**Six-axis spray painting machine**

**Who needs it**
- Job coaters and helmet makers with 5 to 50 people, who now spray by hand.
- They buy through regional dealers. One technician sets the machine up, and wear parts must be common stock.

**What it must do**
- Paint helmets (250 x 206 mm) and trim up to 260 mm long. A part with its holder weighs up to 8 kg, with its centre of mass up to 20 mm off its spin axis.
- Let the operator change one part while another is painted, without entering the booth. A swap takes 8 s at most.
- Move the gun (up to 1.5 kg) at least 1200 mm across, 550 mm front to back and 300 mm up and down, at 1.2, 0.6 and 0.4 m/s.
- Turn the gun 240 degrees about the vertical and tilt it through 160 degrees, at any height.
- Spin the part endlessly at 150 rpm or more.

**Where it stands**
- Floor space 3.0 x 2.6 m and clear height 3.0 m, all travel included. Mass up to 400 kg.
- The rear stands in the customer's water-curtain booth, which closes round the machine and gives a door and extraction contact.
- Supply: 220 V, 50 Hz, single phase, 4 kW at most; air at 6 to 8 bar.
- Paint mist and cleaning solvent are present daily. No paint line may pass through the electrical cabinet.

**Safety**
- Hands are at the loading place while the gun works. Safety distance to ISO 13855.
- Whatever swaps the parts may press on a person at the loading place with 80 N at most.
- The gun must not drop when power fails.

**Volume**
- 200 machines a year.

**Design reasoning**

Below, x runs across from the middle, y to the rear from the cabinet's front, and z up from the floor, in mm.

**1. Loads from the brief**
- I size each work station for 100 N and the wrist for 2 kg.
- An 8 kg part 20 mm off centre at 200 rpm pulls sideways with 8 x 0.02 x 20.9² = 70 N.
- Estimated moving masses are 30 kg for the bridge, 7 for the carriage, 12 for the lift and 3 for the wrist. With payload and rotors, the front-to-back drive sees about 82 kg and the cross drive 26 kg.

**2. A gantry reaching into the booth**
- A jointed arm at the middle of the long side needs √(600² + 550²) = 814 mm of reach, plus spray distance. Its base would stand either at the loading place or in the mist.
- A bridge on two ledges leaves the floor between them free. The ledges are 100 x 120 x 2 steel tube and overhang the rear posts by 1030.
- With the carriage at one end, the bridge puts about 350 N on a ledge, 850 behind its post: 298 N m / 31.9 cm³ = 9 MPa, before the weight of ledge and belt module.
- Braking puts 1800 N into the frame 1.5 m up, or 2700 N m. Over 920 mm, to feet near the rear posts, that would shift 2900 N, most of the machine's weight. Outriggers carry bolt-down feet to y = 1850, so it shifts 1530 N.

**3. Swapping parts without a crossing**
- On one straight track, two parts can't pass each other. A round table would be 1460 across; in 5 mm aluminium it weighs 23 kg and catches paint.
- A 140 square aluminium tube, 3 thick and 1340 long, weighs 6 kg. It turns half a turn and back on a crossed-roller bearing, with a spindle 600 from the pivot at each end.
- A slip hub in the pinion passes 7.5 N m, and the 80:20 gears make that 30 N m. At the light field, 440 from the pivot, that is 68 N.
- Two 10 kg parts and a 23 kg arm, all taken at 0.6 m, make 15.5 kg m². The arm reaches 60 deg/s in 0.54 s.

**4. Hands in front, gun behind**
- A fixed screen would have to open at each swap. An upright light field at y = 500 and a level one at z = 810 let the arm lie beneath. The level one runs to the table's rear edge: if it ended at y = 880, someone could stand unseen on the last 190.
- A 260 mm part ends at y = 470, so loading goes on during painting.
- Stopping takes 25 ms (curtain) + 15 (relay) + 100 (delay, in which the drives brake) + 20 (the lift's brake closing, estimated) = 160 ms. The slowest axis needs 26 x 1.5 / 720 = 54 ms of that delay. ISO 13855 asks for 2000 x 0.16 = 320 mm. The gun comes to y = 849 at its front buffer, which leaves 349.
- The gantry has no torque while the arm turns through the field.

**5. What each axis needs and gets**
- **Across (X):** 1.2 m/s within 100 mm is 7.2 m/s², or 187 N. A 400 W servo, 5:1 reducer and 30-tooth 5 mm belt pulley give 1.27 x 5 x 0.9 / 0.0239 = 240 N at up to 1.5 m/s.
- **Front to back (Y):** for even diagonal strokes I want the same acceleration, which needs 590 N. 400 W at 10:1 would give 480 continuously, so I take 750 W, which gives 900 N at 0.75 m/s.
- **Lift (Z):** 17 kg hang, or 167 N. A 400 W servo on a ball screw of 10 mm lead gives 700 N, and its brake holds the lift.
- **Gun turn and tilt (R, A):** tilt needs 2 kg x 9.81 x 0.052 m = 1 N m. 100 W at 30:1 gives 8.6 on each.
- **Part spin:** 8 kg of 130 radius brought to 200 rpm in 1 s needs 1.4 N m; 400 W at 10:1 gives 11.4. Each station has its own drive, so the one being loaded stands still.

**6. Keeping a 2.4 m bridge square**
- Two servos would need matching at every start. One servo and a 20 mm cross shaft link both belts mechanically.
- The shaft's first critical speed over 1984 mm is about 610 rpm, and it turns at 300.
- The reducer sits at the right, so the left belt lags by about 0.4 mm at rated force. Painting tolerates that.

**7. Mist, paint and leads**
- Bellows close the lift's screw and rails; lids cover the belts. Each spindle has a lip seal under a turning cap, and a brush that earths it.
- Pump, filter and paint regulator stand outside on the right outrigger. One unbroken hose runs to the gun, outside the cabinet.
- Leads and hoses follow three drag chains of 80 to 100 bend radius. The spindles' leads pass through the hollow pivot and twist half a turn in the drop below it.

**Making, at 200 a year**
- Frame: S235 tube, sawn, welded in a jig and coated as one. Front posts and rails have 1.2 walls, rear posts and ledges 2.
- Skins: laser-cut, folded sheet; steel on the cabinet's front and sides, 304 on the table, 5052 on the moving covers, hoods, side guards and back.
- Bridge beam, belt modules and lift spine: 6063 extrusions. The beam alone uses 2.43 x 200 = 486 m a year. Beam and spine get milled rail seats.
- Sliders, stands and forks: milled 6061. Spindles, gears and axles: turned C45, with the gears hobbed.
- Bought: servos, reducers, rails, belts, ball screw, bearings, gun, pump, safety units and drives.

**Assembly and service**
1. Weld, drill and coat the frame; level it and lock the feet.
2. Fit electrics, pump, doors, table, side guards, light curtain and instrument fronts.
3. Fit the pivot, arm and exchange drive, then the spindles.
4. Seat the left belt module, the cross shaft, then the right module.
5. Add bridge, carriage, lift and wrist; run the leads; close the covers.
6. For service, the lift's cover comes off without its leads, and the belts tighten from outside their end plates.

**Check against the brief**
- Part size and 8 kg load: met at 150 rpm. At 200 rpm, a part 20 mm off centre would turn the arm with 70 x 0.6 = 42 N m, and the slip hub holds only 30. Such parts must stay at 150 rpm, which gives 24.
- Loading during painting: met. Swap in 8 s: to be tested; the turn takes about 3 s plus a slow last 24 degrees.
- Gun travel: met, 1400 x 650 x 360 between switches. Speeds: met, 1.5, 0.75 and 0.5 m/s. Gun mass: met, 2 kg.
- Gun angles: not shown yet, 270 and 180 degrees over just the 300 asked for; hose clearance to be tested, and the skirt made shallower if it fails. In the upper 60 mm, gun and hoses could turn back into the bridge's skirt, so the controller bars that zone. With a skirt 50 deeper, only 250 would stay free. The gun also sprays only within 90 degrees of the rear, so that the jet never points at the loading place; will the buyer accept 180 spraying degrees?
- Part spin: met; 200 rpm, or 150 with a heavy part off centre.
- Space: met with the cabinet doors shut; about 2605 wide over the screw heads, without cords, 2280 deep with the chain at its rearmost, 2550 high with the lift up. **Missed** with a door open, about 3050 deep: the doors must become lift-off panels.
- Mass: met as drawn; 300 kg nominal. My sum of the pieces is nearer 345, to be weighed. That leaves 55 for the taller frame and the heavier electrics asked for below, whose weight is still to be summed.
- Power: to be tested. Six working servos total 2150 W at their shafts; the supply is laid out for 18 A, or 4 kW.
- Booth contact, and no paint line in the cabinet: met. Air at 6 to 8 bar: not shown; air filter, regulators and the gun's trigger get it unreduced, and a regulator turned full open passes it on to the pump, so the ratings of all air parts must be checked at 8.
- Safety distance: not shown at the upright field, where a brake 15 ms slower than estimated uses up the 29 mm to spare. Its maker must confirm the time, or the front buffers move back; **missed at the rear of the level field**, which the gun can pass only about 130 above. Gantry and parts must go up by 250, which gives about 380 and a height of 2800; frame and guards must be sized again. Stopping time to be tested with all 151 beams.
- Pressing force: met for a steady push at the loading place, with 68 N at the light field; hub setting and impact to be tested. **Missed** on impact by my sum: the arm brings 15.5 x 1.05² / 2 = 8.5 J, which 80 N stop only over 106 mm, and over more while the drive pushes on. A slower turn, still within the 8 s for a swap, and soft edges have to be worked out. A hand pushed under the fields toward the pivot would feel more: **missed** within 375 of it, where 30 N m press with over 80 N. The arm must therefore turn only while two buttons keep both the operator's hands busy, so far off that it stops, in 0.54 s at best, before a freed hand gets near the pivot. The buttons' place and the arm's true stopping time have to be worked out. Drop at power loss: brakes on lift and tilt, to be tested.
- Common wear parts: met for bearings, belts and rails; missed for the ball screw and bellows, which are made to order. The lift's ends must be redrawn for a stock screw; will the buyer accept bellows held by each dealer?
- Mist and solvent, and set-up by one technician: to be tested. Ketone thinners attack acrylic, NBR and FKM, so pane, grommets, cable sleeves, rubber pads and lip seals need other materials.
- Volume: the processes suit 200 a year; not costed.

**Weak spots to mend**
- At full payload, X needs 26 x 1.5² / (2 x 240) = 122 mm to stop, and its switches trip 120 before the buffers. That stop must use the peak 720 N, which needs 41. A runaway brings 29 J to a buffer pair rated at 28: stronger ones must go in.
- The belt modules and the bridge beam keep open slits beside their covers, which need sealing lips against mist.

**Still open to hands, climbers and solvent**
- The light fields don't protect someone who climbs on the table: **missed**. A fixed screen must close the gap above the upright field and the way past it over each ledge, under the hoods. Its shape and fixing have to be worked out with the raised gantry. Under each ledge, a strip 104 wide between the level field's bar and the side guard stays unseen, and a foot fits there: a sloping cover must close it.
- Motors and switches in the booth are standard types. Flammable paint needs an explosion assessment first. Cleaning solvent is there daily, so the electrics must be explosion-protected wherever that assessment asks for it; they grow heavier and dearer, so drives, buffers and stopping times must be worked out again for the new moving masses.
- Neither these changes nor those in the check and the weak spots are in the model below yet; all hold up its release, and so do the buyer's answers on the bellows and the spraying angle.

design.py (build123d, millimetres) builds the pieces and their assembly, and ends with product, the parts list, where each made piece names the folder of its shop programs. Its other words: bodies: what moves as one, the first standing still; joins: how the copies of a body hold; joints: a tree, each at 0 in the pose drawn; stops: copies that meet at the end of a range; couples: gears, screws, belts and cables; cables: drawn only; order: each copy with the way it comes from, and how far; show: about six seconds of the product at work; slings: cloth or cord fast to two bodies; carries: the load of its use; yearly: how many are made in a year; spec: the ratings, loads, sizes and flows of such a product; drives: what moves each axis; tools: tool points with their payload; unit: two parts of one bought reducer or screw. Part 1 of 6:

FILE: design.py
"""Six-axis gantry spray painting machine with a two-station exchange arm."""

import math
from collections import defaultdict

from build123d import *


X, Y, Z = Vector(1, 0, 0), Vector(0, 1, 0), Vector(0, 0, 1)
SIDES = (-1, 1)
LEAD_IN = 0.5
CLEAR = {3: 3.4, 4: 4.5, 5: 5.5, 6: 6.6, 8: 9, 12: 13}
WASHERS = {4: (4.3, 9, 0.8), 6: (6.4, 17, 3)}  # ISO 7089 and the heavy DIN 7349: (bore, outside, thickness)
PITCH = {3: 0.5, 4: 0.7, 5: 0.8, 6: 1, 10: 1.5, 12: 1.75}
PILOT, PASS = 3.3, 5  # holes in sheet: for an ST4.2 screw, clear of it or of M4
CLINCH_HOLE, CLINCH_D = {4: 5.4, 5: 6.4}, {4: 7.9, 5: 8.7}
SINK_D = 11.3  # countersink for ISO 10642 M5
LONG_R = 4  # inside radius of long air bends
PRESS = 0.01  # on one ring of each bearing; the other ring slides
SLIP = 0.03  # off a shaft or spigot that slides into its H7 bore
KEY_DEPTH, HUB_DEPTH = {5: 3, 6: 3.5}, {5: 2.3, 6: 2.8}  # DIN 6885 keyways in shaft and hub, by the key's width
KEYS = {"Key": (6, 50), "Cross shaft key": (6, 18), "Drive shaft key": (5, 18), "Hub key": (5, 28), "Pinion key": (5, 25)}

# Base frame, welded from tube
FOOT_H, PAD_T, FOOT_L, FOOT_W, FOOT_WALL, FOOT_X = 90, 10, 140, 120, 3, 1220
OUTRIGGER_Y, OUTRIGGER_L, OUTRIGGER_H = 960, 940, 60  # the rear feet reach under the bridge's travel
LEVELLER_Y, MID_LEVELLER_Y, LEVELLER_H, ANCHOR_X, FOOT_PLATE = (1120, 1850), 1010, 112, 75, (80, 30, 8)
SPANNER_PORT_D = 30  # a box spanner reaches the lock nut, which sits on the outrigger's floor over its foot plate
TUBE, TUBE_WALL, FRONT_WALL = 40, 1.5, 1.2  # the lightly loaded front posts and rails have the thinner wall
FRAME_FRONT, FRAME_REAR, FRAME_TOP = 80, 1070, 624
BAY_FLOOR, BAY_TOP = FOOT_H + TUBE, FRAME_TOP - TUBE
TIE_Y, TIE_L = FRAME_FRONT + TUBE, FRAME_REAR - FRAME_FRONT - 2 * TUBE
PIVOT_TIE_X, MID_TIE_X, TABLE_TIE_X = 130, 520, 920
# The wet end stands in the open on the right outrigger, away from all electrics
PUMP_Y, PUMP_FEET, PAINT_UNITS, PAINT_FEET, PAINT_FOOT_T = 1600, (80, 35), {"Paint filter": 1380, "Paint regulator": 1230}, ((-35, -30), (35, 30)), 4

# Posts, ledges and hoods
POST_X, POST_W, POST_WALL, FRONT_POST_D = 1180, 100, 2, 50
POST_IN, POST_OUT = POST_X - POST_W / 2, POST_X + POST_W / 2
LEDGE_Z, LEDGE_H, LEDGE_END = 1315, 120, 2100
LEDGE_TOP, LEDGE_MID = LEDGE_Z + LEDGE_H, LEDGE_Z + LEDGE_H / 2
STUB_L, STUB_D, CAP_T = 260, 60, 2
GUSSET_L, GUSSET_H, GUSSET_T, GUSSET_U = 730, 115, 2, 30
SEAT_W, SEAT_L, SEAT_T, SEAT_HOLE = 56, 40, 6, 20
LEDGE_PORT_Y, LEDGE_PORT_D = 170, 24  # way of the Y motor's leads
HOOD_T, HOOD_LIP_X, HOOD_TOP, HOOD_LIP, HOOD_R, HOOD_END = 1.2, 950, 1790, 22, 60, 2118
TROUGH_Z, HOOD_SCREW_Z, HOOD_RIB_H = 1341, 1327, 95
HOOD_LEG_U, HOOD_LEG_W, HOOD_RIB_SCREWS, LOOM_WAY_H = 25, (35, 65), ((-170, -55), (20, -75)), 60
HOOD_SCREWS = (-840, -420, 0, 420, 840)

# Columns: x runs outward from the edge of the opening
OPENING, COLUMN_W, COLUMN_T = 900, 400, 1
COLUMN_D, COLUMN_TOP = 320, 1900
STEP_Z, CROWN_Z, CROWN_Y, CROWN_R, LEAN_Y = 1175, 1255, -28, 60, 30
BEVEL_W, BEVEL_D, FASCIA_D = 45, 55, 78
BOX_FRONT, BOX_KNEE, BOX_SPLAY = 58, 100, 100
FASCIA_SCREW_Y, FASCIA_SCREWS = 68, (240, 530, 820, 1110, 1400, 1690)
VENT_X, VENT_Z, VENT_COUNT, VENT_PITCH, VENT_W, VENT_H, VENT_ARC = 224, 268, 18, 16, 7, 40, 290
STRIP_Z, STRIP_H, STRIP_W, STRIP_GAP, PANE_T = 770, 600, 10, 50, 2
PANE_TAPE, PANE_TAPE_GAP = (12, 1, 620), 76  # foam tape lets the acrylic pane grow on the steel
GAUGE_X, GAUGE_WINDOW, GAUGE_RECESS = 217, 84, 9
GAUGE_Z, KNOB_DROP, GAUGE_NECK, KNOB_NECK, BUTTON_NECK = (970, 812, 654), 78, 52, 30, 22
SCREEN_X, SCREEN_Z, SCREEN_CUT, SCREEN_SCREWS = 218, 1592, (192, 138), (102, 55)  # 7 inch panel cut-out
SHIELD_W, SHIELD_T, SHIELD_TOP, SHIELD_SHOULDER, SHIELD_TIP = 254, 3, 104, -134, -214
BUTTON_U, BUTTON_V = 60, -120
BROW_SCREWS = ((-92, -316), (0, -316))
ARCH_Z, ARCH_R, HEADER_D, HEADER_LIP = 1760, 160, 90, 25
PENDANT_GLAND_X, PENDANT_GLAND_Z, GLAND_HOLE = (132, 168), 760, 16.5
CRADLE_Z, CRADLE_Y, CRADLE_L, CRADLE_W, CRADLE_H, CRADLE_T, CRADLE_LIP = 1255, 96, 76, 72, 130, 2, 22

# Cabinet and table
TOP_T, WING_RISE, TOP_LIP, WING_X, WING_FRONT = 1, 15, 22, 868, 30
KERB_HALF = WING_X - 4  # the rear upstand is a round-cornered tube, so that the arm passes no cut edge
TABLE_Z = FRAME_TOP + TOP_T
FRONT_HALF, FRONT_T, PLINTH_Z, PANEL_T, REAR_T = 898, 1.2, 177, 0.8, 1
TABLE_SCREWS, WING_SCREWS, WING_SCREW_Z = (400, 700, 1000), (380, 650, 920), 610
REAR_SCREWS = (-1050, -630, -210, 210, 630, 1050)
INLET_Y, INLET_Z, OUTLET_Y, GLAND_Z = 480, 480, 560, 260
DOOR_IN, DOOR_W, DOOR_Z, DOOR_H, DOOR_D, DOOR_T, DOOR_GAP = 46, 830, 394, 372, 20, 1, 2.5
DOOR_X, HINGE_X, LATCH_X = DOOR_IN + DOOR_W / 2, DOOR_IN + DOOR_W - DOOR_D / 2, 95
MULLION_W, LUG_T, LUG_GAP, STOP_Z = 80, 6, 1, 146
DOOR_SWING, STAY_X, STAY_Z, STAY_D = 100, HINGE_X - 280, 550, 2

# Light curtain between loading station and gantry, and the side guards, all behind the columns
CURTAIN_Y, CURTAIN_Z, BEAM_PITCH = 500, 810, 10  # its upright and its level field meet here, behind the work and over the arm
CURTAIN_W, CURTAIN_D, CURTAIN_H, CURTAIN_L, LEVEL_CURTAIN_Y = 30, 28, 960, 550, 795  # the level bars end at the table's rear edge
CURTAIN_STRAP, CURTAIN_STRAP_HOLES, CURTAIN_FOOT_Z, CURTAIN_ANGLE, CURTAIN_THREAD = (68, 24, 2), 52, 850, 40, 8
FENCE_T, FENCE_FRONT, FENCE_REAR, FENCE_LIP, FENCE_TOP = 1.2, CURTAIN_Y - CURTAIN_W / 2, FRAME_REAR - POST_W - 5, 15, 32
FENCE_X, FENCE_SCREW_X, FENCE_SCREWS, FENCE_SLOT = POST_OUT + PANEL_T + TOP_T, 1212, (540, 920), 10
CURTAIN_X = POST_IN - CURTAIN_STRAP[2] - CURTAIN_D / 2

# Electrics bay: (x, z, width, height, depth) of each unit on its plate
BAY_REAR, BAY_PORT_D = 360, 40
BAY_PORTS = ((-1000, 260), (40, 220), (1060, 330), (960, 285), (-50, 220))
PLATE_X, PLATE_W, PLATE_H, PLATE_T, PLATE_RISE, PLATE_EAR = 440, 600, 340, 1.5, 16, 22
PLATE_Y = BAY_REAR - PANEL_T - PLATE_RISE
PLATE_SCREWS = (PLATE_W / 2 + PLATE_EAR / 2, 140)
DRIVE_SIZE, EAR_T = (45, 160, 150), 2
DRIVE_X = {axis: -160 + 68 * k for k, axis in enumerate(("T2", *"TARZXY"))}
CONVERTER = (-250, 0, 72, 160, 130)
CONTROL_Z, CONTROL_H = 80, 85
CONTROLS = {name: (x, CONTROL_Z, width, CONTROL_H, depth) for name, x, width, depth in (
    ("Breaker", -250, 36, 70), ("Mains filter", -170, 60, 50), ("Contactor", -80, 45, 85), ("Curtain relay", -35, 35, 110),
    ("Safety relay", 0, 24, 110), ("Power supply", 80, 60, 115), ("Controller", 210, 150, 60))}
BOARD_AT, BOARD_SIZE, BOARD_HOLE, BOARD_HOLES, STANDOFF_H = (210, -95), (134, 60, 2.4), 3.2, (62, 25), 8
DIN_RAIL, DIN_RAIL_L, DIN_RAIL_SCREWS = (35, 27, 7.5, 1), 580, (-270, -90, 90, 270)  # EN 60715 TH 35-7.5
VALVES, VALVE_SIZE = {"Trigger valve": (900, 450), "Pump valve": (880, 275)}, (26, 80, 36)
EARTH_LUG_L, STUD_FLANGE, STRAP_X, PLATE_STUD = 20, 2, 810, (280, -150)
# Earth studs welded to the bulkhead: (x, z, side, way of the lug)
EARTH_STUDS = {"mains": (-860, 330, -Y, X), "pump": (1000, 200, Y, X), "left door": (-STRAP_X, DOOR_Z, -Y, Z), "right door": (STRAP_X, DOOR_Z, -Y, Z),
               "left plate": (-STRAP_X, 244, -Y, -Z), "right plate": (STRAP_X, 244, -Y, -Z)}

# Belt modules: u runs across, v along and w up from the underside. HTD 5M, 30 teeth, belt 20 wide
MODULE_Z, MODULE_W, MODULE_H, MODULE_L, MODULE_Y, MODULE_WALL = LEDGE_TOP + SEAT_T, 90, 100, 940, 1560, 3
HOUSING_L, HOUSING_SIDE, HOUSING_FLOOR, END_T = 80, 12, 6, 8
PORT_U, PORT_W, GROOVES = 39, (7, 93), (26, 48, 78)
HOUSING_PORT_D = 5.8  # ISO 273 coarse for M5, as these holes are extruded
DECK_W, AXLE_W, BLOCK_TOP, SWITCH_W = 45, 58, 75, 62
TEETH, BELT_PITCH, PULLEY_D, PULLEY_W, RIM_D, HUB_SCREW = 30, 5, 46.6, 26, 52, 19
BELT_W, BELT_T, SHAFT_D, FLAT = 20, 1.7, 14, 1
HUB_KEY_Z, PULLEY_PCD, KEEPER_V = 10, 32, 22
BELT_BED, TOOTH_W, TOOTH_H, CLAMP_SIZE = AXLE_W + PULLEY_D / 2, 4, 3.4, (42, 104, 8.6)
IDLER_INSET, FORK_W, FORK_GAP, FORK_BACK, FORK_WEB, FORK_NOSE, PULL_U = 51, 50, 30, 45, 16, 14, 10
END_PLAY = 0.15  # at each side of an idler and under each clip of its axle
SEAT_V, COVER_W, COVER_T, COVER_LAP = (-380, 0, 380), 40, 3, 20
Y_RAIL_L, Y_BLOCK_V, Y_SLIDER = 910, 39, (64, 154, 114)
CHEEK_T, BEAM_SCREW_U = 10, 45
Y_DRIVE_V = (MODULE_L + HOUSING_L) / 2
Y_IDLER_V = IDLER_INSET - MODULE_L / 2 - HOUSING_L
CROSS_Y, CROSS_Z, CROSS_D, CROSS_HALF = MODULE_Y + Y_DRIVE_V, MODULE_Z + AXLE_W, 20, 1088
STAND_X, STAND_T, STAND_W, STAND_FOOT, STAND_SEAT = 992, 16, 70, (48, 10), 34
# Profile rails: (width, height, screw, seat of its head); their blocks: (width, length, height, holes across, along)
RAILS = {20: (20, 17.5, 5, 9), 15: (15, 15, 4, 9.7)}
BLOCKS = {20: (44, 78, 30, 16, 18), 15: (34, 62, 28, 13, 13)}
END_CAPS, BLOCK_THREADS = {20: 12.5, 15: 10}, {20: 6, 15: 5}  # a block's plastic ends; depth of its threads
SHOULDER_H = 2.5  # the rail seats of X and Z are milled this deep, and each rail lies against the edge that is left
BUFFER_D, BUFFER_H, BUFFER_X = 14, 14, -20  # stop pins of the braked Z axis, in the spine's trough
END_BUFFER, END_BUFFER_W, END_BUFFER_U, STOP_NOTCH_W = (20, 25), 85, {"Y": 23, "X": 49}, 76
Y_STOP_SCREWS, X_STOP_T, X_STOP_SCREW_W = ((-37.5, 58), (37.5, 58)), 10, (62, 96)
SWITCH_L, SWITCH_GAP, OVERRUN = 30, 1, {"Y": 35, "X": 120, "Z": 20}
X_SWITCH_L, X_SWITCH_W = 15, 90  # these face the X slider's side, which covers them all the way into the buffers
GUARD_X, GUARD_SCREW_X, GUARD_SCREW_Z = (1014, 1129), (1065, 1105), 1415
RAIL_PITCH, EVERY = 60, 2  # the light loads need a screw in every second hole

# Bridge
BRIDGE_Y, BRIDGE_Z, Y_RANGE = 1800, MODULE_Z + Y_SLIDER[2], (-600, 120)
BEAM_HALF, BEAM_W, BEAM_H, BEAM_WALL, BEAM_FLOOR, BEAM_LIP = 1215, 128, 120, 2.5, 3, 10
BEAM_PORT_U, BEAM_PORT_W, NOTCH_U, NOTCH_L, PULLEY_ROOM_H = 58, (7, 39), 52, 110, 12
X_RAIL_L, X_RAIL_V, X_RAIL_U, X_BLOCK_V, X_SLIDER = 1876, 40, 30, 70, (116, 186, 130)  # off centre
X_DRIVE_V, X_IDLER_V, X_BRACKET_U, BRACKET_T = 1150, IDLER_INSET - BEAM_HALF, -36, 10
OUTBOARD_U, JOURNAL_FLANGE = 23, (42, 5)  # second bearing of the X pulley
FACE_U, SKIRT_HALF, SKIRT_KNEE, SKIRT_TUCK, SKIRT_FOOT, SKIRT_SET, RED_T = 80, 1030, -17, -55, -71, 25, 1.5
FACE_SCREW_U, FACE_SCREWS = 68, (-1170, -780, -390, 0, 390, 780, 1170)
SKIRT_ENDS, SKIRT_TAB, SKIRT_SCREW = (-SKIRT_HALF, -345, 345, SKIRT_HALF - RED_T), 24, (-12, 14)
SKIRT_SLOT_L = 8  # along the beam, for the scatter of the welded skirt ends
STRIP_HALF, STRIP_LEG, STRIP_SCREW_U = 46, 22, 30
TRAY_V, TRAY_SCREW_U, TRAY_SCREWS = (-1145, 880), -42, (-1000, -550, -100, 350, 800)
TOW_SCREWS, TOW_T = ((-52, 62), (-52, 102)), 2

# Carriage and lift: x and y run from the R axis, z from the floor
LIFT_X, LIFT_Y, X_RANGE, Z_RANGE = -20, 1622, (-760, 880), (-100, 300)  # ranges run from buffer to buffer
BEAM_Y = BRIDGE_Y - LIFT_Y
SADDLE_Z, SADDLE_T, SADDLE_X, SADDLE_REAR, SADDLE_SCREW_X = BRIDGE_Z + X_SLIDER[2], 10, (-160, 85), 296, 72
BACK_Y, BACK_T, BACK_X, BACK_Z = 96, 12, (-129, 72), (1682, 1910)
Z_RAIL_X, Z_RAIL_L, Z_RAIL_Z, Z_BLOCK_Z = 48, 564, 1682, (1730, 1834)
RIB_T, RIB_L, RIB_H, RIB_SCREW_Y, RIB_SCREW_Z, EDGE_SCREW_X = 10, 120, 200, (150, 210), (1782, 1880), (-100, -20, 20)
SCREW_Y, SCREW_D, SCREW_LEAD, NUT_D, NUT_PCD = 60, 16, 10, 28, 38  # ball screw 1610
NUT_Z, NUT_BLOCK, NUT_SCREWS, NUT_FLANGE_T = 1780, (50, 58, 40), (17, 12), 10
SPINE_Z, SPINE_W, SPINE_Y, TROUGH_W, TROUGH_FLOOR, SPINE_PORTS = (1360, 2005), 120, (30, 68), 56, 6, ((54, 36), (36, 62))
SCREW_FLOAT, SHIM = 1, (20, 28, 0.2)  # room under the screw's floating bearing; DIN 988 shim under its fixed pair
DOWEL, DOWEL_DEPTH, SPINE_DOWELS = (3, 16), 8, ((-49, 64.5), (49, 64.5))
DOWEL_SLOT_L, DOWEL_SLOT_DEPTH = 5, DOWEL_DEPTH + 1  # the left dowel locates head or sole, and the right one clocks it in a slot
BELLOWS_W, BELLOWS_Y, BELLOWS_FOLDS, BELLOWS_T, BELLOWS_REACH = 148, (87, 95), 28, 3, 85
BELLOWS_FEET, BELLOWS_TABS = ((-36, 79), (36, 79)), ((-18, 11), (18, 11))
Z_SWITCH_Z = [NUT_Z - end + s * (NUT_BLOCK[2] / 2 - OVERRUN["Z"]) for s, end in zip(SIDES, Z_RANGE[::-1])]
HEAD_T, SOLE_T, BELL_H, SOLE_FRONT, Z_SWITCH_X = 20, 15, 62, -40, 23
SHELL_W, SHELL_Y, SHELL_FACET, SHELL_TIP, SHELL_NOSE, SHELL_HEM, SHELL_TOP = 154, (-80, 92), 30, 1265, 1283, 1335, 2250
SHELL_SCREW_Y, SHELL_PORT_Z, HOSE_PORT_Z, SHELL_PORT = (45, 78), 1835, 1400, 50
SIDE_FRONT, SIDE_FLANGE, LAP_END, LAP_SCREW_Y, LAP_SCREW_Z = -46, 15, -30, -37, (1450, 1780, 2150)

# Wrist and gun
R_RANGE, A_RANGE, TILT_Z, GUN_X = (-135, 135), (-90, 90), 1128, -133
WRIST_W, WRIST_D, WRIST_Z, WRIST_T = 120, 80, (1095, 1313), 10
WRIST_PORT_D, WRIST_PORT_Z, WRIST_LEADS = 25, 1246, ((7, -4), (5.5, 4))
WRIST_SCREW_Y, WRIST_COVER_Z, WRIST_COVER_X = 25, (1180, 1240), 40
STAGE_BODY, STAGE_FLANGE, STAGE_PCD, STAGE_OUT_PCD, STAGE_H = 54, 74, 64, 30, 50
BAR_D, BAR_FLANGE, BAR_X, BAR_L, BAR_PCD = 12, (28, 6), -62, 66, 20

# Exchange arm and spindles
PIVOT_Y, STATION, ARM_L, ARM_W, ARM_WALL, ARM_Z = 940, 600, 1340, 140, 3, 653
ARM_TOP, ARM_WINDOW, ARM_LID, LID_SCREWS, ARM_CAP_D, ARM_CAP_SCREW = ARM_Z + ARM_W, 116, (126, 170, 2), (48, 72), 24, (13, 40)
SLEW = (80, 124, 165, 22)  # crossed-roller bearing RU124: bore, race, outside, height
SLEW_INNER_PCD, SLEW_OUTER_PCD, PIVOT_HOLE, PIVOT_PLATE_L, PIVOT_T = 97, 148, 90, 155, 6
PIVOT_SEAT_D, PIVOT_SEAT_BORE, PIVOT_SEAT_T, PIVOT_RIM, PIVOT_PAD_ANGLES = 176, 128, 20, 3, (90, 198, 342)
SLEW_HOLES, DOUBLER, DOUBLER_SCREWS = 10, (126, 260, 8), (48, 112)
MODULE, WHEEL_TEETH, PINION_TEETH, WHEEL_Z, WHEEL_T, BACKLASH = 2, 80, 20, 564, 16, 0.15
WHEEL_HOLE, WHEEL_HOLE_PCD = 20, 116
PINION_Y = PIVOT_Y - MODULE * (WHEEL_TEETH + PINION_TEETH) / 2
HANGER_Z, HANGER_L, HANGER_T, HANGER_LEG, HANGER_SCREWS = 542, 110, 4, 32, (89, 35)
GEARHEAD_HOLE, GEARHEAD_OFFSET, PINION_GUARD_SCREW = 37, 18, 36  # 5GU gearhead: its shaft lies off the middle of its bolt square
SLIP_HUB_D, SLIP_SLEEVE, SLIP_FLANGE_H, SLIP_NUT_H = 38, 26, 12, 10
DOG_D, DOG_W, DOG_REACH, DOG_T, STOP_X, STOP_BLOCK, STOP_SET = 88, 20, 100, 8, 91, (18, 24, 10), 20
STATION_SWITCHES = ((68, -10), (56, 14))  # from the pivot: at the stop, and 24 degrees before it
HUB_SPIGOT, HUB_SEAT, HUB_BORE, HUB_PCD, WHEEL_BORE, PIVOT_LEADS = 60, 3, 44, 70, 50, ((7, -6), (5.5, 6))
RING_D, RING_H, NECK_D, DISC_D, DISC_Z, DISC_T, DISC_PCD = 140, 25, 115, 160, 79, 12, 140
BOSS_D, BOSS_H, RING_PCD, STATION_HOLE, HEAD_PCD, SPINDLE_BEARINGS = 60, 67, 98, 80, 46, (6, 46)
T_UNIT_Z, SPINDLE_END, SPINDLE_KEY_Z, SPACER_D, BRUSH_Z = -6, -46, -28, 26, 36
ARM_PAD = (56, 10, 3)
STEM_D, STEM_TOP, STEM_FLANGE, STEM_PILOT, STEM_SPIGOT = 34, 277, (58, 8), 12, (20, 12)
FORM_D, FORM_H, FORM_PCD, NEST_Z, NEST_T, NEST_HALF, BROW_KEY = 60, 45, 48, -5, 2, (87.3, 108), (20, -103, -120, -35.5)
LEAF_W, LEAF_T, LEAF_ROOT, LEAF_KNEE, LEAF_SCREW_X = 20, 0.5, 83, (91.4, -53), (64, 74)
HELMET_W, HELMET_L, HELMET_TOP, TRIM_SIZE = 206, 250, 1137, (256, 76, 50)

# Drag chains and the loom inside them
CHAIN_W, CHAIN_H, CHAIN_SIDE, CHAIN_BAR, LINK_L, CHAIN_HOLES = 50, 44, 6, 5, 40, (12, 14)
# Each chain: (bend radius, fixed run, moving run)
Y_CHAIN, X_CHAIN, Z_CHAIN = (100, 350, 110), (80, 490, 580), (80, 230, 190)
Y_BEND = Vector(1265, 2055, TROUGH_Z + CHAIN_H / 2 + Y_CHAIN[0])
X_BEND = Vector(-775, BRIDGE_Y + BEAM_W / 2 + 4 + CHAIN_W / 2, BRIDGE_Z + CHAIN_H / 2 + X_CHAIN[0])
Z_BEND = Vector(-150, LIFT_Y + Z_CHAIN[0], 2080)
LOOM_Y, LOOM_Z, RISER_X, JOG_Z, LOOM_PITCH = 230, 220, 1060, 690, 8

# Servo flanges by frame size: (pilot, bolt circle, shaft, shaft length, screw)
SERVO = {40: (30, 46, 8, 25, 4), 60: (50, 70, 14, 30, 5), 80: (70, 90, 19, 35, 6)}
FLANGE_T = 8
# Servos: (frame, length)
SERVOS = {"Y": (80, 123), "X": (60, 100), "Z": (60, 150), "R": (40, 82), "A": (40, 115), "T": (60, 100)}
# Right-angle reducers: (frame, length, output axis to motor face, output shaft or pilot, its reach; 0 if it is hollow)
ANGLE_UNITS = {"Y": (80, 80, 70, CROSS_D, 0), "X": (60, 105, 55, SHAFT_D, 42), "A": (40, 85, 40, 10, 12), "T": (60, 66, 55, SHAFT_D, 0)}
MESH_GAP = 0.1
# Ball bearings: (bore, outside, width, shoulder of the inner ring)
BEARINGS = {6000: (10, 26, 8, 15.1), 6001: (12, 28, 8, 17.1), 6002: (15, 32, 9, 20.4), 6004: (20, 42, 12, 27), 7001: (12, 28, 8, 17.1)}
# Couplings with clamp hubs: (outside, length, bore, bore, clamp screw, its distance from the axis)
COUPLINGS = {"Y": (40, 50, CROSS_D, SHAFT_D, 5, 14.5), "Z": (30, 36, 10, 14, 4, 10.5)}


# ---------------------------------------------------------------- features


def block(x, y, z, mode=Mode.ADD):
    """A box between two values on each axis."""
    with Locations(tuple(sum(r) / 2 for r in (x, y, z))):
        Box(*(abs(b - a) for a, b in (x, y, z)), mode=mode)


def boss(d, length, points, along=Z, mode=Mode.ADD):
    """Round bosses that start at the points."""
    with Locations(*(facing(p, along) for p in points)):
        Cylinder(d / 2, length, align=(Align.CENTER, Align.CENTER, Align.MIN), mode=mode)


def holes(d, depth, points, along=Z):
    boss(d, depth, points, along, Mode.SUBTRACT)


def seat(d, depth, point, along=Z):
    """A bearing or pilot bore with its lead-in."""
    holes(d, depth, [point], along)
    with Locations(facing(point, along)):
        Cone(d / 2 + LEAD_IN, d / 2, LEAD_IN, align=(Align.CENTER, Align.CENTER, Align.MIN), mode=Mode.SUBTRACT)


def facing(point, z, x=None):
    """A place at the point whose z axis lies along z."""
    return Plane(point, x or (Y if abs(z.X) > 0.9 else X), z).location


def about(size, middle=0):
    return middle - size / 2, middle + size / 2


def corners(a, b):
    return [(i * a, j * b) for i in SIDES for j in SIDES]


def circle(pcd, count=4, start=45):
    turns = [math.radians(start + 360 * k / count) for k in range(count)]
    return [(pcd / 2 * math.cos(t), pcd / 2 * math.sin(t)) for t in turns]


def rail_holes(length, every=1):
    count = int((length - 20) // RAIL_PITCH) + 1
    return [(k - (count - 1) / 2) * RAIL_PITCH for k in range(count) if min(k, count - 1 - k) % every == 0]


def switch_places(axis, ends, reach):
    """Where a target that reaches so far from the slider's middle meets its limit switches, from the ends of the slider's travel."""
    return [end + s * (reach - OVERRUN[axis]) for s, end in zip(SIDES, ends)]


def keyways(d, keys):
    """Mouths of a shaft's keyways, which face +x, from each key's name and middle."""
    with BuildSketch(Plane.YZ.offset(d / 2)) as sketch:
        for key, z in keys:
            with Locations((0, z)):
                SlotOverall(*KEYS[key][::-1], rotation=90)
    return sketch.sketch


def hub_keyway(bore, width, z):
    block((0, bore / 2 + HUB_DEPTH[width]), about(width), z, Mode.SUBTRACT)


def outline(plane, *points):
    """A polygon; a third number rounds that corner."""
    with BuildSketch(plane) as sketch:
        Polygon(*(p[:2] for p in points), align=None)
        for p in points:
            if len(p) > 2:
                fillet(sketch.vertices().sort_by_distance((*p[:2], 0))[0], p[2])
    return sketch.sketch


def rounded(plane, width, height, radius, centres=((0, 0),)):
    with BuildSketch(plane) as sketch:
        with Locations(*centres):
            RectangleRounded(width, height, radius)
    return sketch.sketch


def folded(plane, t, *points, radius=None):
    """Section of a bent sheet whose metal lies left of the line. The inside radius is t unless given; a point's third number is its own."""
    line = [Vector(*p[:2]) for p in points]
    normals = [Z.cross(b - a).normalized() for a, b in zip(line, line[1:])]
    near, far = [], []
    for p, at, a, b in zip(points, line, normals[:1] + normals, normals + normals[-1:]):
        twin, r, turn = at + (a + b) * (t / (1 + a.dot(b))), p[2] if len(p) > 2 else radius or t, a.cross(b).Z
        near.append((at.X, at.Y, r + t * (turn > 0))[: 3 if turn else 2])
        far.append((twin.X, twin.Y, r + t * (turn < 0))[: 3 if turn else 2])
    return outline(plane, *near, *far[::-1])


def stepped(start, outside, inside=None, edge=LEAD_IN):
    """Half section of a round piece from steps (diameter, up to z), its outer corners chamfered."""
    def run(steps):
        starts = [start] + [z for _, z in steps]
        return [Vector(d / 2, z) for (d, end), first in zip(steps, starts) for z in (first, end)]

    ring = run(outside) + run(inside or [(0, outside[-1][1])])[::-1]
    points = []
    for before, at, after in zip(ring[-1:] + ring, ring, ring[1:] + ring[:1]):
        a, b = at - before, after - at
        broken = edge and at.X and a.cross(b).Z > 0 and min(a.length, b.length) > 2.2 * edge
        points += [at - a.normalized() * edge, at + b.normalized() * edge] if broken else [at]
    return outline(Plane.XZ, *((p.X, p.Y) for p in points))


def tube(plane, width, height, wall):
    with BuildSketch(plane) as sketch:
        RectangleRounded(width, height, 2 * wall)
        RectangleRounded(width - 2 * wall, height - 2 * wall, wall, mode=Mode.SUBTRACT)
    return sketch.sketch


def both_halves(*points):
    """A polygon from its right half."""
    return [*points, *((-p[0], *p[1:]) for p in points[::-1])]


def tray(width, height, depth, t):
    """A panel in the XZ plane with four edges folded toward +y and open corners."""
    relief = 2.5 * t
    extrude(folded(Plane.XY, t, (-width / 2, depth), (-width / 2, 0), (width / 2, 0), (width / 2, depth)), height / 2 - relief, both=True)
    extrude(folded(Plane.YZ, t, (depth, height / 2), (0, height / 2), (0, -height / 2), (depth, -height / 2)), width / 2 - relief, both=True)


def gear(teeth):
    """Involute spur teeth of 20 degrees, one of them on +x."""
    pitch_r = MODULE * teeth / 2
    base_r, root_r, tip_r = pitch_r * math.cos(math.radians(20)), pitch_r - 1.25 * MODULE, pitch_r + MODULE
    involute = lambda r: math.tan(a := math.acos(min(base_r / r, 1))) - a
    half = lambda r: (math.pi * MODULE / 2 - BACKLASH) / (2 * pitch_r) + involute(pitch_r) - involute(r)
    polar = lambda r, a: (r * math.cos(a), r * math.sin(a))
    low_r, step = max(base_r, root_r), 2 * math.pi / teeth
    with BuildSketch() as sketch:
        with BuildLine():
            for k in range(teeth):
                for s in SIDES:
                    ThreePointArc(*(polar(r, k * step + s * half(r)) for r in (low_r, (low_r + tip_r) / 2, tip_r)))
                    if low_r > root_r:
                        Line(*(polar(r, k * step + s * half(r)) for r in (root_r, low_r)))
                Line(*(polar(tip_r, k * step + s * half(tip_r)) for s in SIDES))
                Line(polar(root_r, k * step + half(root_r)), polar(root_r, (k + 1) * step - half(root_r)))
        make_face()
    return sketch.sketch


def other_hand(piece):
    with BuildPart() as part:
        add(piece)
        mirror(about=Plane.YZ, mode=Mode.REPLACE)
    return part.part


# ---------------------------------------------------------------- welded frame


def make_foot():
    with BuildPart() as foot:
        extrude(tube(Plane.YZ, FOOT_W, FOOT_H - PAD_T, FOOT_WALL), FOOT_L / 2, both=True)
    return foot.part


def make_foot_pad():
    with BuildPart() as pad:
        extrude(rounded(Plane.XY, FOOT_L, FOOT_W - 4 * FOOT_WALL, 5), PAD_T)
    return pad.part


PAINT_SCREWS = [(x, PUMP_Y + y) for y, x in corners(*PUMP_FEET)] + [(x, at + y) for at in PAINT_UNITS.values() for x, y in PAINT_FEET]


def make_outrigger():
    """Either one can carry the wet end."""
    stems = [(0, y - OUTRIGGER_Y, OUTRIGGER_H / 2) for y in LEVELLER_Y]
    with BuildPart() as outrigger:
        extrude(tube(Plane.XZ, POST_W, OUTRIGGER_H, POST_WALL), OUTRIGGER_L, Y)
        holes(CLEAR[12], OUTRIGGER_H, stems, -Z)
        holes(SPANNER_PORT_D, POST_WALL, stems, -Z)
        holes(PILOT, POST_WALL, [(x, y - OUTRIGGER_Y, OUTRIGGER_H / 2) for x, y in PAINT_SCREWS], -Z)
    return outrigger.part


def make_foot_plate():
    with BuildPart() as plate:
        extrude(rounded(Plane.XY, *FOOT_PLATE[:2], 4), FOOT_PLATE[2])
        holes(12, FOOT_PLATE[2], [(0, 0)])
    return plate.part


def make_front_post():
    with BuildPart() as post:
        extrude(tube(Plane.XY, POST_W, FRONT_POST_D, FRONT_WALL), LEDGE_Z - FOOT_H)
    return post.part


def make_rear_post():
    with BuildPart() as post:
        extrude(tube(Plane.XY, POST_W, POST_W, POST_WALL), LEDGE_Z - FOOT_H)
        holes(PILOT, POST_WALL, [(-POST_W / 2, 0, z - FOOT_H) for z in about(CURTAIN_STRAP_HOLES, CURTAIN_Z)], X)
    return post.part


def make_front_rail():
    with BuildPart() as rail:
        extrude(tube(Plane.YZ, TUBE, TUBE, FRONT_WALL), POST_IN, both=True)
        holes(PILOT, FRONT_WALL, [(0, 0, -TUBE / 2)])  # weld vent
    return rail.part


def make_rear_rail():
    with BuildPart() as rail:
        extrude(tube(Plane.YZ, TUBE, TUBE, TUBE_WALL), POST_IN, both=True)
        holes(PILOT, TUBE_WALL, [(x, TUBE / 2, 0) for x in REAR_SCREWS], -Y)
    return rail.part


def make_tie():
    with BuildPart() as tie:
        extrude(tube(Plane.XZ, TUBE, TUBE, TUBE_WALL), TIE_L, Y)
        holes(PILOT, TUBE_WALL, [(0, y - TIE_Y, TUBE / 2) for y in TABLE_SCREWS], -Z)
    return tie.part


def make_upright():
    with BuildPart() as upright:
        extrude(tube(Plane.XY, TUBE, TUBE, TUBE_WALL), BAY_TOP - BAY_FLOOR)
        holes(PILOT, TUBE_WALL, [(0, -TUBE / 2, TUBE)], Y)  # weld vent
    return upright.part


HOOD_Y, HOOD_L = (COLUMN_D + HOOD_T + HOOD_END) / 2, HOOD_END - COLUMN_D - HOOD_T


def make_right_ledge():
    with BuildPart() as ledge:
        extrude(tube(Plane.XZ, POST_W, LEDGE_H, POST_WALL), LEDGE_END - FRAME_FRONT, Y)
        holes(CLEAR[8], POST_WALL, [(s * SEAT_HOLE, MODULE_Y + v - FRAME_FRONT, LEDGE_H / 2) for v in SEAT_V for s in SIDES], -Z)
        holes(PILOT, POST_WALL, [(POST_W / 2, HOOD_Y + v - FRAME_FRONT, HOOD_SCREW_Z - LEDGE_MID) for v in HOOD_SCREWS], -X)
        holes(LEDGE_PORT_D, POST_WALL, [(0, LEDGE_PORT_Y - FRAME_FRONT, -LEDGE_H / 2)])
        holes(PILOT, POST_WALL, [(FENCE_SCREW_X - POST_X, y - FRAME_FRONT, -LEDGE_H / 2) for y in FENCE_SCREWS])
        holes(PILOT, POST_WALL, [(-POST_W / 2, y - FRAME_FRONT, 0) for y in about(CURTAIN_STRAP_HOLES, CURTAIN_Y)], X)
    return ledge.part


def make_left_ledge():
    return other_hand(make_right_ledge())


def make_ledge_cap():
    with BuildPart() as cap:
        extrude(rounded(Plane.XZ, POST_W, LEDGE_H, 2 * POST_WALL), CAP_T, Y)
        holes(LEDGE_PORT_D, CAP_T, [(0, 0, 0)], Y)
    return cap.part


def make_stub():
    """Carries a stand of the cross shaft; it runs from the ledge toward -x."""
    with BuildPart() as stub:
        extrude(tube(Plane.YZ, STUB_D, LEDGE_H, POST_WALL), STUB_L, -X)
        holes(CLEAR[8], POST_WALL, [(STAND_X + STAND_SEAT - POST_IN, s * SEAT_HOLE, LEDGE_H / 2) for s in SIDES], -Z)
        holes(PILOT, STUB_D, [(x - POST_IN, -STUB_D / 2, GUARD_SCREW_Z - LEDGE_MID) for x in GUARD_SCREW_X], Y)
    return stub.part


def make_stub_cap():
    with BuildPart() as cap:
        extrude(rounded(Plane.YZ, STUB_D, LEDGE_H, 2 * POST_WALL), CAP_T, -X)
    return cap.part


def make_gusset():
    toe = 8
    with BuildPart() as gusset:
        extrude(outline(Plane.YZ, (0, 0), (0, -GUSSET_H), (GUSSET_L, -toe), (GUSSET_L, 0)), GUSSET_T / 2, both=True)
    return gusset.part


def make_module_seat():
    with BuildPart() as pad:
        extrude(rounded(Plane.XY, SEAT_W, SEAT_L, 3), SEAT_T)
        holes(6, SEAT_T, [(s * SEAT_HOLE, 0, 0) for s in SIDES])
    return pad.part


PIVOT_PADS = [circle(SLEW_OUTER_PCD, 1, angle)[0] for angle in PIVOT_PAD_ANGLES]
PIVOT_PLATE_Z = TABLE_Z - PIVOT_SEAT_T - WASHERS[6][2] - PIVOT_T


def make_pivot_plate():
    half, rear, corner = PIVOT_TIE_X - TUBE / 2, FRAME_REAR - TUBE - PIVOT_Y, 24
    front = rear - PIVOT_PLATE_L
    with BuildPart() as plate:
        extrude(outline(Plane.XY, *both_halves((half - corner, front, 5), (half, front + corner, 5), (half, rear, 5))), PIVOT_T, Z)
        holes(PIVOT_HOLE, PIVOT_T, [(0, 0, 0)])
        holes(CLEAR[6], PIVOT_T, PIVOT_PADS)
    return plate.part


def make_motor_hanger():
    """One of two angles under the motor plate; the wide holes let the gears' backlash be set."""
    tie, top = PIVOT_TIE_X - TUBE / 2, BAY_TOP + TUBE / 2 - HANGER_Z
    with BuildPart() as hanger:
        extrude(folded(Plane.XZ, HANGER_T, (tie - HANGER_LEG, -HANGER_T), (tie, -HANGER_T), (tie, top)), HANGER_L / 2, both=True)
        holes(CLEAR[8], HANGER_T, corners(*HANGER_SCREWS)[2:], -Z)
    return hanger.part


# ---------------------------------------------------------------- cabinet and table


def make_electrics_bay():
    """Floor and bulkhead that carry the electrics; a window behind each mounting plate lets its heat away."""
    with BuildPart() as bay:
        extrude(folded(Plane.YZ, PANEL_T, (FRAME_FRONT + TUBE / 2 - BAY_REAR, 0), (0, 0), (0, BAY_TOP - BAY_FLOOR)), POST_IN - 2, both=True)
        holes(BAY_PORT_D, PANEL_T, [(x, 0, z - BAY_FLOOR) for x, z in BAY_PORTS], -Y)
        windows = rounded(Plane.XZ, PLATE_W - 20, PLATE_H - 20, 20, [(s * PLATE_X, DOOR_Z - BAY_FLOOR) for s in SIDES])
        extrude(windows, PANEL_T, -Y, mode=Mode.SUBTRACT)
        holes(PASS, PANEL_T, [(s * PLATE_X + x, 0, DOOR_Z + z - BAY_FLOOR) for s in SIDES for x, z in corners(*PLATE_SCREWS)], -Y)
        holes(PASS, PANEL_T, [(x, 0, z - BAY_FLOOR) for at in VALVES.values() for x, z in ears(*at, *VALVE_SIZE)], -Y)
    return bay.part


def front_section():
    return folded(Plane.XY, FRONT_T, (-FRONT_HALF, FRAME_FRONT), (-FRONT_HALF, 0), (FRONT_HALF, 0), (FRONT_HALF, FRAME_FRONT))


def make_plinth():
    with BuildPart() as plinth:
        extrude(front_section(), PLINTH_Z - FOOT_H, Z)
    return plinth.part


def make_front_panel():
    with BuildPart() as panel:
        extrude(front_section(), FRAME_TOP - PLINTH_Z, Z)
        doors = rounded(Plane.XZ, DOOR_W + 2 * DOOR_GAP, DOOR_H + 2 * DOOR_GAP, 2, [(s * DOOR_X, DOOR_Z - PLINTH_Z) for s in SIDES])
        extrude(doors, FRONT_T, Y, mode=Mode.SUBTRACT)
    return panel.part


def make_mullion():
    with BuildPart() as mullion:
        extrude(tube(Plane.XY, MULLION_W, DOOR_D, TUBE_WALL), DOOR_H / 2, both=True)
    return mullion.part


def make_door_stop():
    with BuildPart() as stop:
        extrude(rounded(Plane.XZ, 2 * DOOR_IN + 24, 30, 4), CAP_T, Y)
    return stop.part


def make_hinge_lug():
    with BuildPart() as lug:
        extrude(outline(Plane.XY, *both_halves((15, FRONT_T - DOOR_D / 2), (15, 12, 6))), LUG_T / 2, both=True)
        holes(6, LUG_T, [(0, 0, -LUG_T / 2)])
    return lug.part


def make_door():
    """Turned upside down it is the left door."""
    with BuildPart() as door:
        tray(DOOR_W, DOOR_H, DOOR_D, DOOR_T)
        holes(5.3, DOOR_H, [(HINGE_X - DOOR_X, DOOR_D / 2, -DOOR_H / 2)])
        holes(BUTTON_NECK + 0.5, DOOR_T, [(LATCH_X - DOOR_X, 0, 0)], Y)
    return door.part


def make_side_panel():
    """Takes isolator, mains cord and booth interlock on the left; air inlet on the right."""
    with BuildPart() as panel:
        block(about(PANEL_T), (0, FRAME_REAR - FRAME_FRONT), (0, FRAME_TOP - FOOT_H - 2))
        for d, y, z in ((BUTTON_NECK + 0.5, INLET_Y, INLET_Z), (GLAND_HOLE, INLET_Y, GLAND_Z), (GLAND_HOLE, OUTLET_Y, GLAND_Z)):
            holes(d, PANEL_T, [(-PANEL_T / 2, y - FRAME_FRONT, z - FOOT_H - 2)], X)
        holes(PASS, PANEL_T, [(-PANEL_T / 2, y - FRAME_FRONT, WING_SCREW_Z - FOOT_H - 2) for y in WING_SCREWS], X)
    return panel.part


RAIL_Z = (FOOT_H + TUBE / 2, FRAME_TOP - TUBE / 2)


def make_rear_panel():
    """Its ends close the wings, and its middle ends under the table top."""
    height, middle = TABLE_Z + WING_RISE - FOOT_H, FRAME_TOP - FOOT_H - 2
    with BuildPart() as panel:
        extrude(outline(Plane.XZ, *both_halves((POST_OUT, 2, 3), (POST_OUT, height, 3), (WING_X - 2, height, 3), (WING_X - 2, middle, 3))), REAR_T, Y)
        holes(PASS, REAR_T, [(x, 0, z - FOOT_H) for x in REAR_SCREWS for z in RAIL_Z], Y)
    return panel.part


def make_table_top():
    half = TABLE_TIE_X + TUBE / 2
    with BuildPart() as top:
        extrude(folded(Plane.YZ, TOP_T, (-TOP_T, TOP_T - TOP_LIP), (-TOP_T, 0), (FRAME_REAR, 0)), half, both=True)
        for s in SIDES:
            block((s * FRONT_HALF, s * half), (-TOP_LIP, COLUMN_D), about(2 * TOP_LIP), Mode.SUBTRACT)
        holes(PASS, TOP_T, [(s * TABLE_TIE_X, y) for s in SIDES for y in TABLE_SCREWS])
        holes(PIVOT_SEAT_D + 2, TOP_T, [(0, PIVOT_Y)])
    return top.part


def make_table_kerb():
    with BuildPart() as kerb:
        extrude(tube(Plane.YZ, WING_RISE, WING_RISE, TOP_T), KERB_HALF, both=True)
    return kerb.part


def make_right_wing():
    """Raised side of the table; it hides the top's screws."""
    out, column, tall = POST_OUT + PANEL_T - WING_X, OPENING - WING_X - 2, about(80)
    flat = WING_RISE - TOP_T
    with BuildPart() as wing:
        section = folded(Plane.XZ.offset(-WING_FRONT), TOP_T, (0, 0), (flat, flat), (out, flat), (out, WING_SCREW_Z - TABLE_Z - 10))
        extrude(section, FRAME_REAR - WING_FRONT - 1, Y)
        around = outline(Plane.XY, (column, 0), (out + 5, 0), (out + 5, COLUMN_D + 2), (column + BOX_SPLAY, COLUMN_D + 2), (column, BOX_KNEE))
        extrude(around, tall[1], both=True, mode=Mode.SUBTRACT)
        block((POST_IN - WING_X - 2, out + 5), (FRAME_REAR - POST_W - 2, FRAME_REAR), tall, Mode.SUBTRACT)
        holes(PASS, TOP_T, [(out, y, WING_SCREW_Z - TABLE_Z) for y in WING_SCREWS], X)
        holes(GLAND_HOLE, TOP_T, [(CURTAIN_X - WING_X, CURTAIN_Y, flat)])
    return wing.part


def make_left_wing():
    return other_hand(make_right_wing())


def make_right_guard():
    """Closes the side between wing and ledge, from the light curtain to the rear post"""
    t, relief, foot, sill = FENCE_T, 3, WING_SCREW_Z - 10, TABLE_Z + WING_RISE + 3
    reach = CURTAIN_X - CURTAIN_D / 2 - FENCE_X
    with BuildPart() as guard:
        plan = folded(Plane.XY.offset(sill), t, (-FENCE_LIP, FENCE_REAR), (0, FENCE_REAR), (0, FENCE_FRONT), (reach, FENCE_FRONT))
        extrude(plan, LEDGE_Z - t - relief - sill, Z)
        wall = folded(Plane.XZ.offset(-FENCE_FRONT - relief), t, (-FENCE_TOP, LEDGE_Z - t), (0, LEDGE_Z - t), (0, foot))
        extrude(wall, FENCE_REAR - FENCE_FRONT - 2 * relief, Y)
        fillet(guard.edges().filter_by(Axis.Y).group_by(Axis.X)[0] + guard.edges().filter_by(Axis.X).group_by(Axis.Z)[0], 3)
        holes(PASS, t, [(FENCE_SCREW_X - FENCE_X, y, LEDGE_Z) for y in FENCE_SCREWS], -Z)
        with BuildSketch(Plane.YZ):
            with Locations(*((y, WING_SCREW_Z) for y in WING_SCREWS[1:])):
                SlotOverall(FENCE_SLOT, PASS, rotation=90)
        extrude(amount=t, mode=Mode.SUBTRACT)
        with BuildSketch(Plane.XZ.offset(-FENCE_FRONT)):
            with Locations((CURTAIN_X - FENCE_X, CURTAIN_FOOT_Z)):
                SlotOverall(FENCE_SLOT, PASS)
        extrude(amount=t, mode=Mode.SUBTRACT)
    return guard.part


def make_left_guard():
    return other_hand(make_right_guard())


def ears(x, z, width, height, depth):
    """The two fixing holes of an electrical unit."""
    return [(x, z + s * (height / 2 + 8)) for s in SIDES]


DRIVE_SCREWS = [at for unit in (CONVERTER, *((x, 0, *DRIVE_SIZE) for x in DRIVE_X.values())) for at in ears(*unit)]


def mounting_plate(screws, side):
    half, ear = PLATE_W / 2, PLATE_RISE - PLATE_T
    hat = both_halves((half, 0), (half, ear), (half + PLATE_EAR, ear))
    extrude(folded(Plane.XY, PLATE_T, *hat[3:], *hat[:3]), PLATE_H / 2, both=True)
    holes(PASS, PLATE_T, [(x, ear, z) for x, z in corners(*PLATE_SCREWS)], Y)
    holes(PILOT, PLATE_T, [(x, 0, z) for x, z in screws], Y)
    holes(CLEAR[6], PLATE_T, [(side * PLATE_STUD[0], 0, PLATE_STUD[1])], Y)


def make_drive_plate():
    with BuildPart() as plate:
        mounting_plate(DRIVE_SCREWS, 1)
    return plate.part


def make_control_plate():
    with BuildPart() as plate:
        mounting_plate([(x, CONTROL_Z) for x in DIN_RAIL_SCREWS], -1)
        holes(4.2, PLATE_T, [(BOARD_AT[0] + x, 0, BOARD_AT[1] + z) for x, z in corners(*BOARD_HOLES)], Y)  # M3 clinch standoffs
    return plate.part

def make_output_board():
    """Switches the three brakes and the two valves; drawn without its parts"""
    with BuildPart() as board:
        block(about(BOARD_SIZE[0]), about(BOARD_SIZE[1]), (0, BOARD_SIZE[2]))
        holes(BOARD_HOLE, BOARD_SIZE[2], corners(*BOARD_HOLES))
    return board.part


# ---------------------------------------------------------------- columns, header and hoods

COLUMN_OUT = COLUMN_W - COLUMN_T
FACE_LINE = ((LEAN_Y, COLUMN_TOP), (CROWN_Y, CROWN_Z, CROWN_R), (0, STEP_Z), (0, FOOT_H))
BEVEL_SLOPE = BEVEL_W / (BEVEL_D - COLUMN_T)
BEVEL_TOP = BEVEL_W - LEAN_Y * BEVEL_SLOPE
BROW = Vector(0, LEAN_Y - CROWN_Y, COLUMN_TOP - CROWN_Z).normalized()
SCREEN_PLANE = Plane(Vector(SCREEN_X, CROWN_Y, CROWN_Z) + BROW * ((SCREEN_Z - CROWN_Z) / BROW.Z), X, X.cross(BROW))
BOX_LINE = ((COLUMN_OUT, BOX_FRONT), (COLUMN_OUT, COLUMN_D), (BOX_SPLAY, COLUMN_D), (COLUMN_T, BOX_KNEE), (COLUMN_T, BOX_FRONT))
INNER_SCREWS = [z for z in FASCIA_SCREWS if z > TABLE_Z]
HOOD_LEG_SCREWS = [(HOOD_LEG_U - POST_W / 2, MODULE_Z + w - HOOD_TOP) for w in HOOD_LEG_W]
HOOD_END_SCREWS = [*HOOD_LEG_SCREWS, *HOOD_RIB_SCREWS]


def column_box():
    with BuildPart() as box:
        extrude(folded(Plane.XY.offset(FOOT_H), COLUMN_T, *BOX_LINE, radius=LONG_R), COLUMN_TOP - FOOT_H, Z)
        block((0, POST_OUT + PANEL_T - OPENING), (0, COLUMN_D), (FOOT_H, TABLE_Z + 1), Mode.SUBTRACT)
        block(about(POST_W + 0.4, POST_X - OPENING), about(10, COLUMN_D), (LEDGE_Z - 0.4, LEDGE_TOP), Mode.SUBTRACT)
        holes(CLINCH_HOLE[4], COLUMN_T, [(COLUMN_T, FASCIA_SCREW_Y, z) for z in INNER_SCREWS], X)
        holes(CLINCH_HOLE[4], COLUMN_T, [(COLUMN_OUT, FASCIA_SCREW_Y, z) for z in FASCIA_SCREWS], -X)
        holes(PILOT, COLUMN_T, [(POST_OUT - OPENING + x, COLUMN_D, HOOD_TOP + z) for x, z in HOOD_END_SCREWS], -Y)
    return box.part


def make_right_column():
    with BuildPart() as column:
        add(column_box())
        way = rounded(Plane.XZ.offset(-COLUMN_D), CHAIN_W, LOOM_WAY_H, 6, [(Y_BEND.X - OPENING, TROUGH_Z + LOOM_WAY_H / 2)])
        extrude(way, COLUMN_T, -Y, mode=Mode.SUBTRACT)
        holes(GLAND_HOLE, COLUMN_T, [(x, COLUMN_D, PENDANT_GLAND_Z) for x in PENDANT_GLAND_X], -Y)
    return column.part


def make_left_column():
    return other_hand(column_box())


def make_column_lid():
    with BuildPart() as lid:
        shape = outline(Plane.XY, (BEVEL_TOP, LEAN_Y), (COLUMN_W, LEAN_Y, 2), (COLUMN_W, COLUMN_D, LONG_R + 2 * COLUMN_T), *BOX_LINE[2:4], (COLUMN_T, BEVEL_D))
        extrude(shape, COLUMN_T / 2, both=True)
    return lid.part


def fascia():
    """The blue front with its brow and its arc of vents."""
    crown = (BEVEL_W - CROWN_Y * BEVEL_SLOPE, CROWN_Z, CROWN_R / BEVEL_SLOPE)
    vents = [(k - (VENT_COUNT - 1) / 2) * VENT_PITCH for k in range(VENT_COUNT)]
    with BuildPart() as front:
        extrude(folded(Plane.YZ, COLUMN_T, *FACE_LINE), COLUMN_OUT, X)
        edge = outline(Plane.XZ, (0, 0), (BEVEL_W, 0), (BEVEL_W, STEP_Z), crown, (BEVEL_TOP, COLUMN_TOP + 1), (0, COLUMN_TOP + 1))
        extrude(edge, FASCIA_D, both=True, mode=Mode.SUBTRACT)
        with BuildSketch(Plane.XZ):
            with Locations(*((VENT_X + u, VENT_Z - VENT_ARC + math.sqrt(VENT_ARC**2 - u**2)) for u in vents)):
                SlotOverall(VENT_H, VENT_W, rotation=90)
        extrude(amount=-COLUMN_T, mode=Mode.SUBTRACT)
    return front.part


def screen_cutouts(plane, depth):
    extrude(rounded(plane, *SCREEN_CUT, 2), depth, both=True, mode=Mode.SUBTRACT)
    with BuildSketch(plane) as round_holes:
        with Locations(*corners(*SCREEN_SCREWS)):
            Circle(CLEAR[4] / 2)
        with Locations(*((s * BUTTON_U, BUTTON_V) for s in SIDES)):
            Circle((BUTTON_NECK + 0.5) / 2)
    extrude(round_holes.sketch, depth, both=True, mode=Mode.SUBTRACT)


def make_right_fascia():
    with BuildPart() as front:
        add(fascia())
        extrude(rounded(Plane.XZ, GAUGE_WINDOW, STRIP_H, 6, [(GAUGE_X, STRIP_Z)]), COLUMN_T, Y, mode=Mode.SUBTRACT)
        screen_cutouts(SCREEN_PLANE, 2 * COLUMN_T)
        holes(PASS, COLUMN_T, [SCREEN_PLANE.from_local_coords(at) for at in BROW_SCREWS], -SCREEN_PLANE.z_dir)
    return front.part


def make_left_fascia():
    with BuildPart() as front:
        add(other_hand(fascia()))
        with BuildSketch(Plane.XZ):
            with Locations(*((x, STRIP_Z) for x in about(STRIP_GAP, -VENT_X))):
                SlotOverall(STRIP_H, STRIP_W, rotation=90)
        extrude(amount=-COLUMN_T, mode=Mode.SUBTRACT)
    return front.part


def make_slot_pane():
    with BuildPart() as pane:
        extrude(rounded(Plane.XZ, STRIP_GAP + 40, STRIP_H + 30, 5), PANE_T, Y)
    return pane.part


def make_fascia_cheek():
    with BuildPart() as cheek:
        extrude(outline(Plane.YZ, *FACE_LINE, (FASCIA_D, FOOT_H), (FASCIA_D, COLUMN_TOP)), COLUMN_T / 2, both=True)
        holes(PASS, COLUMN_T, [(-COLUMN_T / 2, FASCIA_SCREW_Y, z) for z in FASCIA_SCREWS], X)
    return cheek.part


def make_right_bevel():
    knee, way = Vector(0, BEVEL_D), Vector(BEVEL_SLOPE, -1).normalized()
    low, high, top = ((BEVEL_D - COLUMN_T - y) / -way.Y for y in (0, CROWN_Y, LEAN_Y))
    tip = knee + way * (high + 1)
    with BuildPart() as bevel:
        extrude(folded(Plane.XY.offset(FOOT_H), COLUMN_T, (0, FASCIA_D), (0, BEVEL_D), (tip.X, tip.Y)), COLUMN_TOP - FOOT_H, Z)
        edge = outline(Plane(knee, way, way.cross(Z)), (low, 0), (high + 5, 0), (high + 5, COLUMN_TOP), (top, COLUMN_TOP),
                       (high, CROWN_Z, CROWN_R * -way.Y), (low, STEP_Z))
        extrude(edge, 2 * COLUMN_T, both=True, mode=Mode.SUBTRACT)
        holes(PASS, COLUMN_T, [(0, FASCIA_SCREW_Y, z) for z in INNER_SCREWS], X)
    return bevel.part


def make_left_bevel():
    return other_hand(make_right_bevel())


def make_gauge_tray():
    with BuildPart() as recess:
        tray(GAUGE_WINDOW + 6, STRIP_H + 6, GAUGE_RECESS, COLUMN_T)
        holes(GAUGE_NECK + 0.5, COLUMN_T, [(0, 0, z - STRIP_Z) for z in GAUGE_Z], Y)
        holes(KNOB_NECK + 0.5, COLUMN_T, [(0, 0, z - KNOB_DROP - STRIP_Z) for z in GAUGE_Z], Y)
    return recess.part


def make_screen_shield():
    half = SHIELD_W / 2
    with BuildPart() as shield:
        extrude(outline(Plane.XY, (0, SHIELD_TIP, 8), *both_halves((half, SHIELD_SHOULDER, 12), (half, SHIELD_TOP, 14))), SHIELD_T, Z)
        screen_cutouts(Plane.XY, SHIELD_T)
    return shield.part


def make_pendant_cradle():
    with BuildPart() as cradle:
        section = folded(Plane.XZ, CRADLE_T, (-CRADLE_W, CRADLE_LIP), (-CRADLE_W, -CRADLE_T), (0, -CRADLE_T), (0, CRADLE_H))
        extrude(section, CRADLE_L / 2 - 3 * CRADLE_T, both=True)
        cheeks = folded(Plane.XY.offset(CRADLE_H), CRADLE_T, (-16, -CRADLE_L / 2), (0, -CRADLE_L / 2), (0, CRADLE_L / 2), (-16, CRADLE_L / 2))
        extrude(cheeks, CRADLE_H / 2, -Z)
    return cradle.part


ARCH_DROP = ARCH_Z - ARCH_R - COLUMN_TOP


def arch(inset=0):
    half = OPENING - 4 - inset
    return outline(Plane.XZ, *both_halves((half, ARCH_DROP - 1), (half, ARCH_Z - COLUMN_TOP - inset, ARCH_R - inset)))


def make_header():
    """Arched lintel that ties the columns together."""
    with BuildPart() as header:
        section = folded(Plane.YZ, COLUMN_T, (HEADER_D, -HEADER_LIP), (HEADER_D, 0), (0, 0), (0, ARCH_DROP), radius=LONG_R)
        extrude(section, OPENING + COLUMN_T, both=True)
        extrude(arch(), COLUMN_T, Y, mode=Mode.SUBTRACT)
    return header.part


PAINT_PORT = Vector(Y_BEND.X + 1.5 * LOOM_PITCH, FRAME_REAR - TUBE, TROUGH_Z)
HOOD_OUT, HOOD_IN = OPENING + COLUMN_W - POST_OUT, HOOD_LIP_X - POST_OUT
Y_CHAIN_FIX = [(Y_BEND.X + s * CHAIN_HOLES[0] - POST_OUT, Y_BEND.Y - Y_CHAIN[1] + CHAIN_HOLES[1] - HOOD_Y) for s in SIDES]
